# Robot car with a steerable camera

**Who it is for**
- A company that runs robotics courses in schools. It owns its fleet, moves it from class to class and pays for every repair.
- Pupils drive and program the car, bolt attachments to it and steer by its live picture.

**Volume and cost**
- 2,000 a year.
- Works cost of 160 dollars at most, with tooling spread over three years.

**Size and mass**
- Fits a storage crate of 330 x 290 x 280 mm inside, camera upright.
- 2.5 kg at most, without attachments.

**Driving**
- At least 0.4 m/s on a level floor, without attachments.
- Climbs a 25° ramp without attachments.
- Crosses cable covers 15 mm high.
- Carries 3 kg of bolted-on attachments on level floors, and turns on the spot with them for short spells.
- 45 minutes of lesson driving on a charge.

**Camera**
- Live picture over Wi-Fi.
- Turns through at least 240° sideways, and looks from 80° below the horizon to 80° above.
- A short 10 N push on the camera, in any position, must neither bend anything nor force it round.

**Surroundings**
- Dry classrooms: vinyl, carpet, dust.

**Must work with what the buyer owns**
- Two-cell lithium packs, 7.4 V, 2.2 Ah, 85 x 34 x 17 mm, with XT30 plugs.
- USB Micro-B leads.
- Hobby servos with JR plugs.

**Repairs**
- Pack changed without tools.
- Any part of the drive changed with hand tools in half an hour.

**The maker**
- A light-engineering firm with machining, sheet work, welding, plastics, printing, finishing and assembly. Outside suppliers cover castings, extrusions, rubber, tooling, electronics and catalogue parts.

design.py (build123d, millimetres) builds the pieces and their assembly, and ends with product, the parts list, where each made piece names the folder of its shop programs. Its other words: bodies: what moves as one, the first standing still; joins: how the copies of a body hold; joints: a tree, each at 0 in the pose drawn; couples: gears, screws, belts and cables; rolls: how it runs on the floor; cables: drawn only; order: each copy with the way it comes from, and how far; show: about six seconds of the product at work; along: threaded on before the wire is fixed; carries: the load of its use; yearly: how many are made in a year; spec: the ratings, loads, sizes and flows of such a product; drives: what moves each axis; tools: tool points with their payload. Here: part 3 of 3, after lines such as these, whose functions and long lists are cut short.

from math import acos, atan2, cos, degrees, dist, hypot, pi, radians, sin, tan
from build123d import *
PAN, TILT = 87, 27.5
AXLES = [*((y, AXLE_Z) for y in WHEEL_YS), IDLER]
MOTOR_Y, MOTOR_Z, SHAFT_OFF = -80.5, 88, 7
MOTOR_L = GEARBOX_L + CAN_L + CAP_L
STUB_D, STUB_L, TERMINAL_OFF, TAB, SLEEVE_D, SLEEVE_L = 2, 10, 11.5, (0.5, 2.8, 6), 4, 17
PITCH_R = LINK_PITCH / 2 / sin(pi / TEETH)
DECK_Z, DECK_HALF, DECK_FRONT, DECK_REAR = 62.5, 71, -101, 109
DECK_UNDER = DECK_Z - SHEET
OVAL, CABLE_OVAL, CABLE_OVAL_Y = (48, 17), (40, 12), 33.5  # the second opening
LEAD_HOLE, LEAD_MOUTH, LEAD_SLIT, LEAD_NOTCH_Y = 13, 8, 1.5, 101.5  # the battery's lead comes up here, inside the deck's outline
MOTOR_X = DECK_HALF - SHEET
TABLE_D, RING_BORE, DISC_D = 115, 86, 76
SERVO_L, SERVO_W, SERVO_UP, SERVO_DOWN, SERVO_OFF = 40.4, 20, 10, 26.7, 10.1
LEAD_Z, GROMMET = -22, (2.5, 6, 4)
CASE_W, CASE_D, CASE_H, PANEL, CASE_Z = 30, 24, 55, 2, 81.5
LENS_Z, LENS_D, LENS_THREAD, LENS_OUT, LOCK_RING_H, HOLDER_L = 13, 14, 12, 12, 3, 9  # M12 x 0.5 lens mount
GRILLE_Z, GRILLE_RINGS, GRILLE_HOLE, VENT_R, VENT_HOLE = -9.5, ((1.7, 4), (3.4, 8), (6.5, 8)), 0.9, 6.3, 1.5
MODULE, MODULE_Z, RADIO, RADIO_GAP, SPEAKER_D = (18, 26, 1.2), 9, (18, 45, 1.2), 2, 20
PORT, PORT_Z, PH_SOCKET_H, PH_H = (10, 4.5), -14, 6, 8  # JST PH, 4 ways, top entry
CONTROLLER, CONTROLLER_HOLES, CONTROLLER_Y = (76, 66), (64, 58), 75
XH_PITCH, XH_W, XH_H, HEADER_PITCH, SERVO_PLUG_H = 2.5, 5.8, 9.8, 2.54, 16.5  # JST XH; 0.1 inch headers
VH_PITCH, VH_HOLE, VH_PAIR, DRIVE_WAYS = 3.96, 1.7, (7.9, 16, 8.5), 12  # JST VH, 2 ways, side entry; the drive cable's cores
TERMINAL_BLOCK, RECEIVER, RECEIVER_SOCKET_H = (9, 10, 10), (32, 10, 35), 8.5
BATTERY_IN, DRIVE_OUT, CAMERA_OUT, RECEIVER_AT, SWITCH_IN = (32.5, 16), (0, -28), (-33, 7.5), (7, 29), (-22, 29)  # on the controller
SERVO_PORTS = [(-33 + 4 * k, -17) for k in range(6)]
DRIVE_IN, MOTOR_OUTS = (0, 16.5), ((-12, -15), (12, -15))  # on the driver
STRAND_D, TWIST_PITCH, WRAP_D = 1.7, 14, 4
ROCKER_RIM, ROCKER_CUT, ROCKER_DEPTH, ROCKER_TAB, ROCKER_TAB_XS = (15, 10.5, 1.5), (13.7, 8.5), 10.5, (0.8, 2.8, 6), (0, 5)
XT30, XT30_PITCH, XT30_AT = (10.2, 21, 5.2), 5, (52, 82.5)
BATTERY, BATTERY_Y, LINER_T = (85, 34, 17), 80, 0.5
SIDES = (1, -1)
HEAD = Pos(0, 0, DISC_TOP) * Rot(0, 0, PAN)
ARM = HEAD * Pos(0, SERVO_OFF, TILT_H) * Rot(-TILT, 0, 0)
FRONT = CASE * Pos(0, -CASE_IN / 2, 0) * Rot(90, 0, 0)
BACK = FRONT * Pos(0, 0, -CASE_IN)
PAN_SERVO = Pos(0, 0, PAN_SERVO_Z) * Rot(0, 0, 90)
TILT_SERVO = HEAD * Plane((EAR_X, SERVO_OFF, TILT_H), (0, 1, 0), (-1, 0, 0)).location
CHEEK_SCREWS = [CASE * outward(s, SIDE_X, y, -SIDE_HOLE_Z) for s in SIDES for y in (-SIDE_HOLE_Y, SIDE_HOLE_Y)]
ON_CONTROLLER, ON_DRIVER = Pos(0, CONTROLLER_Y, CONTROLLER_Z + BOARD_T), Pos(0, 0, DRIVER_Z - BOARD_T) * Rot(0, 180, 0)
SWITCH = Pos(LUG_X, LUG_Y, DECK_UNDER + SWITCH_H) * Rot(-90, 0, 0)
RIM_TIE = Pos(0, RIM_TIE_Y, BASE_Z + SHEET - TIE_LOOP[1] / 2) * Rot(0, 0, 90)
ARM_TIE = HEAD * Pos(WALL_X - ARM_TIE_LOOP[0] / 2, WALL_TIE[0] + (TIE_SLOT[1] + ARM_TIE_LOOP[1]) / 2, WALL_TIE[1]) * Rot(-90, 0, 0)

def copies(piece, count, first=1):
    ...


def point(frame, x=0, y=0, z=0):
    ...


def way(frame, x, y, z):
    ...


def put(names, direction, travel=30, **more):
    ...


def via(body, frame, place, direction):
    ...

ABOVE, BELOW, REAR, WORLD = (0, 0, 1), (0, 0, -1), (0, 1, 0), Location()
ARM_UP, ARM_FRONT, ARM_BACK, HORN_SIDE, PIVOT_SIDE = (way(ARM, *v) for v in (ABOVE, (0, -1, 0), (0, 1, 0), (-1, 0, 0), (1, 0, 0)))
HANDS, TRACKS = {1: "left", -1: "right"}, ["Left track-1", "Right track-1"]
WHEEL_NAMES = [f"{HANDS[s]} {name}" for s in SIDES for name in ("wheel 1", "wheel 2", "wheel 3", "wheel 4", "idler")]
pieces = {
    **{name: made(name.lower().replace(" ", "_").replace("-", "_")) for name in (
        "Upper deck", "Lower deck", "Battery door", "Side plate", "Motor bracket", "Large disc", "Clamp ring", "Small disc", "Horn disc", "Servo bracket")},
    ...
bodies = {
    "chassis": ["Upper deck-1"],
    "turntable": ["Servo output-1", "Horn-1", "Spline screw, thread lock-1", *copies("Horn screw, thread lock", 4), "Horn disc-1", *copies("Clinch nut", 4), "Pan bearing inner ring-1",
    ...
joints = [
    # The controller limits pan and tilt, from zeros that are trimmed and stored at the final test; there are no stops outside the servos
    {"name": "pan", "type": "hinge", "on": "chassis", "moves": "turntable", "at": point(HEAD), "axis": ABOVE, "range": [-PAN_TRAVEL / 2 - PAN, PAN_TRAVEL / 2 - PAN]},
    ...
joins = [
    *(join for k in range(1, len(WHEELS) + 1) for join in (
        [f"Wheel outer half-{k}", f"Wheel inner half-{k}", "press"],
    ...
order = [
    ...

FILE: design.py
    # The horn centres its disc, the disc the bearing, and the bearing both rings; their screws are tightened last
    put("@horn disc", ABOVE), put(copies("Horn screw, thread lock", 4), ABOVE), put("Clamp ring-1", ABOVE),
    put(["Pan bearing outer ring-1", "Pan bearing inner ring-1"], ABOVE), put("Clamp ring-2", ABOVE), put(copies("Ring screw, thread lock", 4), ABOVE),
    {"group": "radio", "steps": [{"put": ["Radio module-1"]}, put("Camera connector-1", ARM_BACK)]},
    {"group": "camera back", "steps": [{"put": ["Case back-1"]}, put("@radio", ARM_FRONT), put(copies("Module screw", 3, 3), ARM_BACK)]},
    {"group": "lens", "steps": [{"put": ["Lens-1"]}, put("Lock ring-1", ARM_BACK)]},
    {"group": "camera front", "steps": [
        {"put": ["Case front-1"]}, put("Speaker-1", ARM_BACK), put("Camera module-1", ARM_BACK), put(copies("Module screw", 2), ARM_FRONT), put("@lens", ARM_FRONT),
        put(copies("Case post", 4), ARM_BACK), put(copies("Case screw", 4), ARM_FRONT), put(copies("Case end", 2), ARM_BACK)]},
    {"group": "arm", "steps": [
        {"put": ["U-bracket-1"]}, put(["Pivot bearing outer ring-1", "Pivot bearing inner ring-1"], PIVOT_SIDE),  # pressed into the bare bracket, over an anvil
        put("Camera bracket-1", ARM_UP), put(["Mount screw-1", *copies("Steady screw", 2)], ARM_UP), put("Mount nut-1", way(ARM, *BELOW)),
        put(copies("Case side", 2), ARM_UP),
        *(step for k, frame in enumerate(CHEEK_SCREWS, 1) for step in (put(f"Cheek screw-{k}", way(frame, *ABOVE)), put(f"Cheek nut-{k}", way(frame, *BELOW), 6))),
        put("@camera front", ARM_FRONT, 40), put("@camera back", ARM_BACK), put(copies("Case screw", 4, 5), ARM_BACK)]},
    {"group": "bracket", "steps": [{"put": ["Servo bracket-1"]}, put("Pivot spacer-1", HORN_SIDE, 10)]},
    {"group": "cradle", "steps": [{"put": ["Small disc-1"]}, put(copies("Foot nut", 4), BELOW), put("@bracket", ABOVE), put(copies("Foot screw, thread lock", 4), ABOVE)]},
    put("@cradle", ABOVE), put(copies("Disc screw, thread lock", 4), ABOVE),
    {"put": ["Servo case-2", "Servo output-2"], "from": ABOVE, "travel": 40},
    *(step for k in (6, 8, 5, 7) for step in (put(f"Ear screw-{k}", HORN_SIDE), put(f"Ear nut-{k}", PIVOT_SIDE, 6))),
    put("Horn-2", HORN_SIDE), {"put": ["Head cable tie-1", "Cable tie-2"], "in_place": "tied"},
    put("@arm", ARM_UP, 60), put("Pivot screw, thread lock-1", PIVOT_SIDE), put(["Spline screw, thread lock-2", *copies("Horn screw, thread lock", 4, 5)], HORN_SIDE),
    {"group": "door", "steps": [{"put": ["Battery door-1"]}, put("Battery pad-2", (0, -1, 0))]},
    put("Battery-1", REAR, 100), put("@door", REAR, 60), put(copies("Thumb screw", 2), ABOVE),
]


def fixed(*marks):
    """Places and directions on the chassis."""
    return [via("chassis", WORLD, place, direction) for place, direction in marks]


def motor_lead(side, pole):
    """From the push-on terminal through the oval opening and back between the decks to the driver."""
    start, z = side * (MOTOR_X - MOTOR_L - SLEEVE_L), MOTOR_Z + pole * TERMINAL_OFF
    lane, (x, y) = -14 + 3 * side - 1.5 * pole, MOTOR_OUTS[SIDES.index(side)]
    fall = {(1, 1): [((2.5, MOTOR_Y - 1, 90), (-0.2, 0, -1)), ((-3, MOTOR_Y - 2, 67), (-0.5, 0, -1))],
            (-1, 1): [((-3, MOTOR_Y + 1, 92), (-0.1, 0.1, -1)), ((-8.5, MOTOR_Y + 3.5, 70), (-0.4, 0, -1))],
            (1, -1): [((1.5, MOTOR_Y + 2, 70), (-0.7, 0.1, -1))],
            (-1, -1): [((-5.5, MOTOR_Y - 3, 71), (-0.2, -0.3, -1))]}[side, pole]
    socket = point(ON_DRIVER, x + pole * VH_PITCH / 2, y - VH_PAIR[1], 3)
    return {"d": 1.8 if pole > 0 else 1.5, "finish": "#d8382a plastic" if pole > 0 else "black plastic", "through": fixed(
        ((start, MOTOR_Y, z), (-side, 0, 0)), *fall, ((lane + 2, MOTOR_Y + 3, DECK_UNDER - 3), (-0.5, 0.6, -1)), ((lane, -62, socket[2]), REAR),
        (socket, REAR))}

def drive_core(k):
    """From the driver up through the lined opening, and over into the controller's socket."""
    x, over = (k - (DRIVE_WAYS - 1) / 2) * XH_PITCH, (CABLE_OVAL_Y + CONTROLLER_Y + DRIVE_OUT[1]) / 2
    return {"d": 1.4, "finish": ("white plastic", "black plastic", "red plastic", "white plastic")[k // 3], "through": [
        via("chassis", ON_DRIVER, (-x, DRIVE_IN[1] + XH_H, XH_W / 2), REAR),
        *fixed(((x, CABLE_OVAL_Y, DECK_UNDER - 2), ABOVE), ((x, CABLE_OVAL_Y, 80), ABOVE), ((x, over, 88), REAR)),
        via("chassis", ON_CONTROLLER, (x, DRIVE_OUT[1], XH_H), BELOW)]}


def supply_leads(pole):
    """The pack's own lead up through the lined notch to the XT30 pair, and the tail from there to the terminal block."""
    off, (x, y), z = pole * XT30_PITCH / 2, XT30_AT, DECK_Z + XT30[2] / 2
    pack = fixed(((BATTERY[0] / 2, BATTERY_Y + 2 - off, 49), (1, 0, 0)), ((x + off, y + XT30[1] / 2, 49), REAR), ((x + off, LEAD_NOTCH_Y + 2, 58), ABOVE),
                 ((x + off, y + XT30[1] / 2, z), (0, -1, -0.2)))
    tail = [*fixed(((x + off, y - XT30[1] / 2, z), (0, -1, 0)), ((x + 1 + off, 64, 73), ABOVE), ((x + 1 + off, 76, 81), REAR)),
            via("chassis", ON_CONTROLLER, (BATTERY_IN[0] + TERMINAL_BLOCK[0] / 2, BATTERY_IN[1] + off, 4), (-1, 0, 0))]
    return [{"d": 2.2, "finish": "black plastic" if pole > 0 else "#d8382a plastic", "through": marks} for marks in (pack, tail)]


def switch_lead(k):
    x = SWITCH_IN[0] + (k - 0.5) * XH_PITCH
    return {"d": 1, "finish": "black plastic", "through": [
        via("chassis", SWITCH, (ROCKER_TAB_XS[k], -ROCKER_TAB[1] / 2, 2 - ROCKER_DEPTH - ROCKER_TAB[2]), (0, -1, 0)),
        *fixed(((-11, 112 + 1.5 * k, 90), (-1, -0.6, 0))), via("chassis", ON_CONTROLLER, (x, SWITCH_IN[1], XH_H), BELOW)]}


LEAD_X = SERVO_L / 2 - SERVO_OFF + GROMMET[0]
RIM_Y, RIM_Z = TABLE_D / 2 + WRAP_D / 2, RIM_TIE.position.Z
PAN_LOOP = (((-51, 25, 131), (-0.3, 1, -0.3)), ((-39, 52, 125), (0.8, 0.7, -0.4)), ((-10, 69, 110), (1, 0.4, -0.3)), ((15, 80, 103), (1, 0, -0.2)),
            ((26, 70, 100), (0, -1, -0.2)), ((14, RIM_Y, RIM_Z + 1), (-1, 0, 0)), ((-6, RIM_Y, RIM_Z + 1), (-1, 0, 0)))


def tilt_core(k, colour):
    """From the servo's own grommet, in spiral wrap over the turntable's rim, to the tie on the large disc."""
    return {"d": 1.2, "finish": f"{colour} plastic", "through": [
        via("turntable", TILT_SERVO, (LEAD_X, -1.25 * k, LEAD_Z), (1, 0, 0)), *fixed(*(((x, y, z + 1.25 * k), ahead) for (x, y, z), ahead in PAN_LOOP)),
        *fixed(((-22, RIM_Y, RIM_Z + 1.25 * k), (-1, 0, -0.2))), via("chassis", ON_CONTROLLER, (SERVO_PORTS[0][0], SERVO_PORTS[0][1] + k * HEADER_PITCH, SERVO_PLUG_H), BELOW)]}


def pan_core(k, colour):
    return {"d": 1.2, "finish": f"{colour} plastic", "through": [
        via("chassis", PAN_SERVO, (LEAD_X, -1.25 * k, LEAD_Z), (1, 0, 0)),
        *fixed(((-9, 20 + 1.25 * k, 73), (-1, 0.2, 0)), ((-21 + 1.25 * k, 32, 80), (-0.4, 1, 0.8)), ((-27 + 1.25 * k, 51, 93), (-0.3, 1, 0))),
        via("chassis", ON_CONTROLLER, (SERVO_PORTS[1][0], SERVO_PORTS[1][1] + k * HEADER_PITCH, SERVO_PLUG_H), BELOW)]}


def twisted(bodies_along, places, tangents, start):
    """Marks on a helix round a spline, three to a turn, shared evenly among these bodies."""
    middle = Spline(*places, tangents=tangents, tangent_scalars=(1, 1))
    steps, marks, side = round(3 * middle.length / TWIST_PITCH), [], Vector(1, -1, 0)
    for k in range(steps + 1):
        ahead = middle % (k / steps)
        side = (side - ahead * side.dot(ahead)).normalized()
        out = side.rotate(Axis((0, 0, 0), ahead), start + 120 * k) * STRAND_D / 2
        marks.append(via(bodies_along[k * len(bodies_along) // (steps + 1)], WORLD, middle @ (k / steps) + out, ahead + ahead.cross(out) * 2 * pi / TWIST_PITCH))
    return marks


def camera_strand(start):
    """One of the two twin leads that are twisted into the camera's cable. Its span to the tie beside the tilt axis has the slack for full forward tilt;
    the pan loop lies between the two ties, and the rest stands still behind the turntable. So neither plug is pulled."""
    span = [point(BACK, 0, PORT_Z, RADIO_GAP - PH_H), *(point(ARM, *p) for p in ((1, 20, 66), (5, 20, 53), (-9, 17, 35), (-5, 14, 27), (15, 13, 28))), point(ARM_TIE, 0, -5, 1)]
    loop = [point(ARM_TIE, 0, 3, 1), point(HEAD, 24, 28, 9), (-33, 42, 131), (-22, 60, 126), (0, 73, 114), (19, 84, 107), (31, 72, 99), (17, RIM_Y + 3.3, RIM_Z - 1.5),
            (3, RIM_Y + 3.3, RIM_Z - 1.5)]
    rest = [(-3, RIM_Y + 3.3, RIM_Z - 1.5), (-18, 69, 95), (-31, 84, 97), (-46, 90, 96), (-59, 92, 96), (-66, 83, 95), (-59, 74, 92), (-42, 79, 91), point(ON_CONTROLLER, *CAMERA_OUT, XH_H)]
    return {"d": STRAND_D, "finish": "black plastic", "through": [
        *twisted(["arm"] * 7 + ["turntable"], map(tuple, span), (ARM_BACK, BELOW), start),
        *twisted(["turntable"] + ["chassis"] * 7, map(tuple, loop), (BELOW, (-1, 0, 0)), start),
        *twisted(["chassis"], map(tuple, rest), ((-1, 0, 0), BELOW), start)]}


cables = [
    *(motor_lead(side, pole) for side in SIDES for pole in SIDES),
    *(drive_core(k) for k in range(DRIVE_WAYS)),
    *supply_leads(1), *supply_leads(-1), switch_lead(0), switch_lead(1),
    *(core(k, colour) for core in (tilt_core, pan_core) for k, colour in ((1, "#f08a24"), (0, "#d8382a"), (-1, "#5a3422"))),
    {"d": WRAP_D, "finish": "black plastic", "through": fixed(*PAN_LOOP)},  # spiral wrap
    camera_strand(0), camera_strand(180),
    *({"d": 0.6, "finish": f"{colour} plastic", "through": [via("arm", FRONT, (x, GRILLE_Z + 7, z), BELOW) for z in (-2, -HOLDER_L)]} for x, colour in ((2, "red"), (-2, "black"))),  # speaker
    *({"d": 0.3, "finish": "white plastic", "through": [  # the edges of the flat cable between the camera's two boards
        via("arm", FRONT, (x, MODULE_Z - 2, -11), (0, -1, 0)), via("arm", FRONT, (x, -12, -8), (0, -1, 0)), via("arm", FRONT, (x, -19, -12), BELOW),
        via("arm", BACK, (x, -7, 4), (0, 1, 0))]} for x in (2, -2)),
]


def driven(distance):
    return {"roll": distance, **{f"{hand} sprocket": round(degrees(distance / PITCH_R)) for hand in HANDS.values()}}


product = {
    "name": "Tracked camera robot with pan-tilt turntable",
    "yearly": 2000,
    "pieces": pieces,
    "bodies": bodies,
    "joints": joints,
    "joins": joins,
    "drives": [
        {"joint": "pan", "by": ["Servo case-1", "Servo output-1"], "rated": 0.5, "peak": 1.47, "speed": 350, "brake": False},
        {"joint": "tilt", "by": ["Servo case-2", "Servo output-2"], "rated": 0.5, "peak": 1.47, "speed": 350, "brake": False},
        *({"joint": f"{HANDS[s]} sprocket", "by": [f"Gear motor-{k}", f"Gear motor shaft-{k}"], "rated": 0.18, "peak": 0.65, "speed": 1200, "brake": False} for k, s in enumerate(SIDES, 1)),
    ],
    "tools": [{"on": "Lens-1", "at": point(FRONT, 0, LENS_Z, PANEL + LENS_OUT), "payload_kg": 0},  # the arm carries only its camera
              {"on": "Upper deck-1", "at": [0, -45, DECK_Z], "payload_kg": 3}],
    "couples": [{"follows": name, "drive": f"{name.split()[0]} sprocket", "belt": TRACKS[k // len(AXLES)],
                 "between": [f"Wheel {half} half-{k + 1}", f"Sprocket {half} half-{k // len(AXLES) + 1}"]}
                for k, name in enumerate(WHEEL_NAMES) for half in ["outer" if "idler" in name else "inner"]],
    "rolls": {"along": [0, -1, 0], "wheels": [[name, f"Wheel inner half-{k}"] for k, name in enumerate(WHEEL_NAMES, 1) if "wheel" in name]},
    # Rails: battery 7.4 V (6.8 to 8.4), 10.5 A with all four drives stalled; 15 A fuse, reverse guard and switching MOSFETs on the controller.
    # From it 6 V 5 A for the servos, held down to 6.8 V in, and 5 V and 3.3 V for the logic and the sensor ports.
    # Left and right gear motor: a bridge each on the driver board, with a shunt by which the controller cuts a stall in 0.5 s or an overload in 5 s and brakes, then a resettable fuse that holds 1.1 A, a 10 A plug and a red and a black lead.
    # The twelve-core drive cable has three plus and three minus cores (2 A each at most), four for PWM, and two that report the motors' currents.
    # Pan and tilt servo, 0.7 A rated and 2 A stalled, each with its potentiometer: PWM ports 2 and 1, by three-core leads, each behind a resettable fuse
    # that holds 0.75 A and trips from 1.5. Camera, 7.4 V 0.3 A behind a resettable fuse, and serial: the twisted four-core cable.
    # There are no brakes or encoders on the tracks. The rocker at the rear is the main switch: by its two-core lead it turns the MOSFETs off, which cuts all drives.
    "cables": cables,
    "order": order,
    "show": [{"move": {"pan": -PAN, "tilt": -TILT}, "seconds": 1}, {"move": driven(250), "seconds": 1.5}, {"move": {"pan": -PAN - 70, "tilt": -TILT - 50}, "seconds": 1.2},
             {"move": {"pan": -PAN, "tilt": 45 - TILT}, "seconds": 1}, {"move": {"pan": 0, "tilt": 0, **driven(0)}, "seconds": 1.5}],
    "carries": [{"on": ["Upper deck-1"], "newtons": 30}],
    "spec": {"grams": 2200, "size": [260, 290, None], "volts": 7.4, "watts": 16, "run_hours": 0.75,  # 250 high when upright; watts and hours are estimates
             "loads": [{"joint": joint, "newton_metres": stall} for joint, stall in (("pan", 1.47), ("tilt", 1.47), ("left sprocket", 0.65), ("right sprocket", 0.65))]},
}
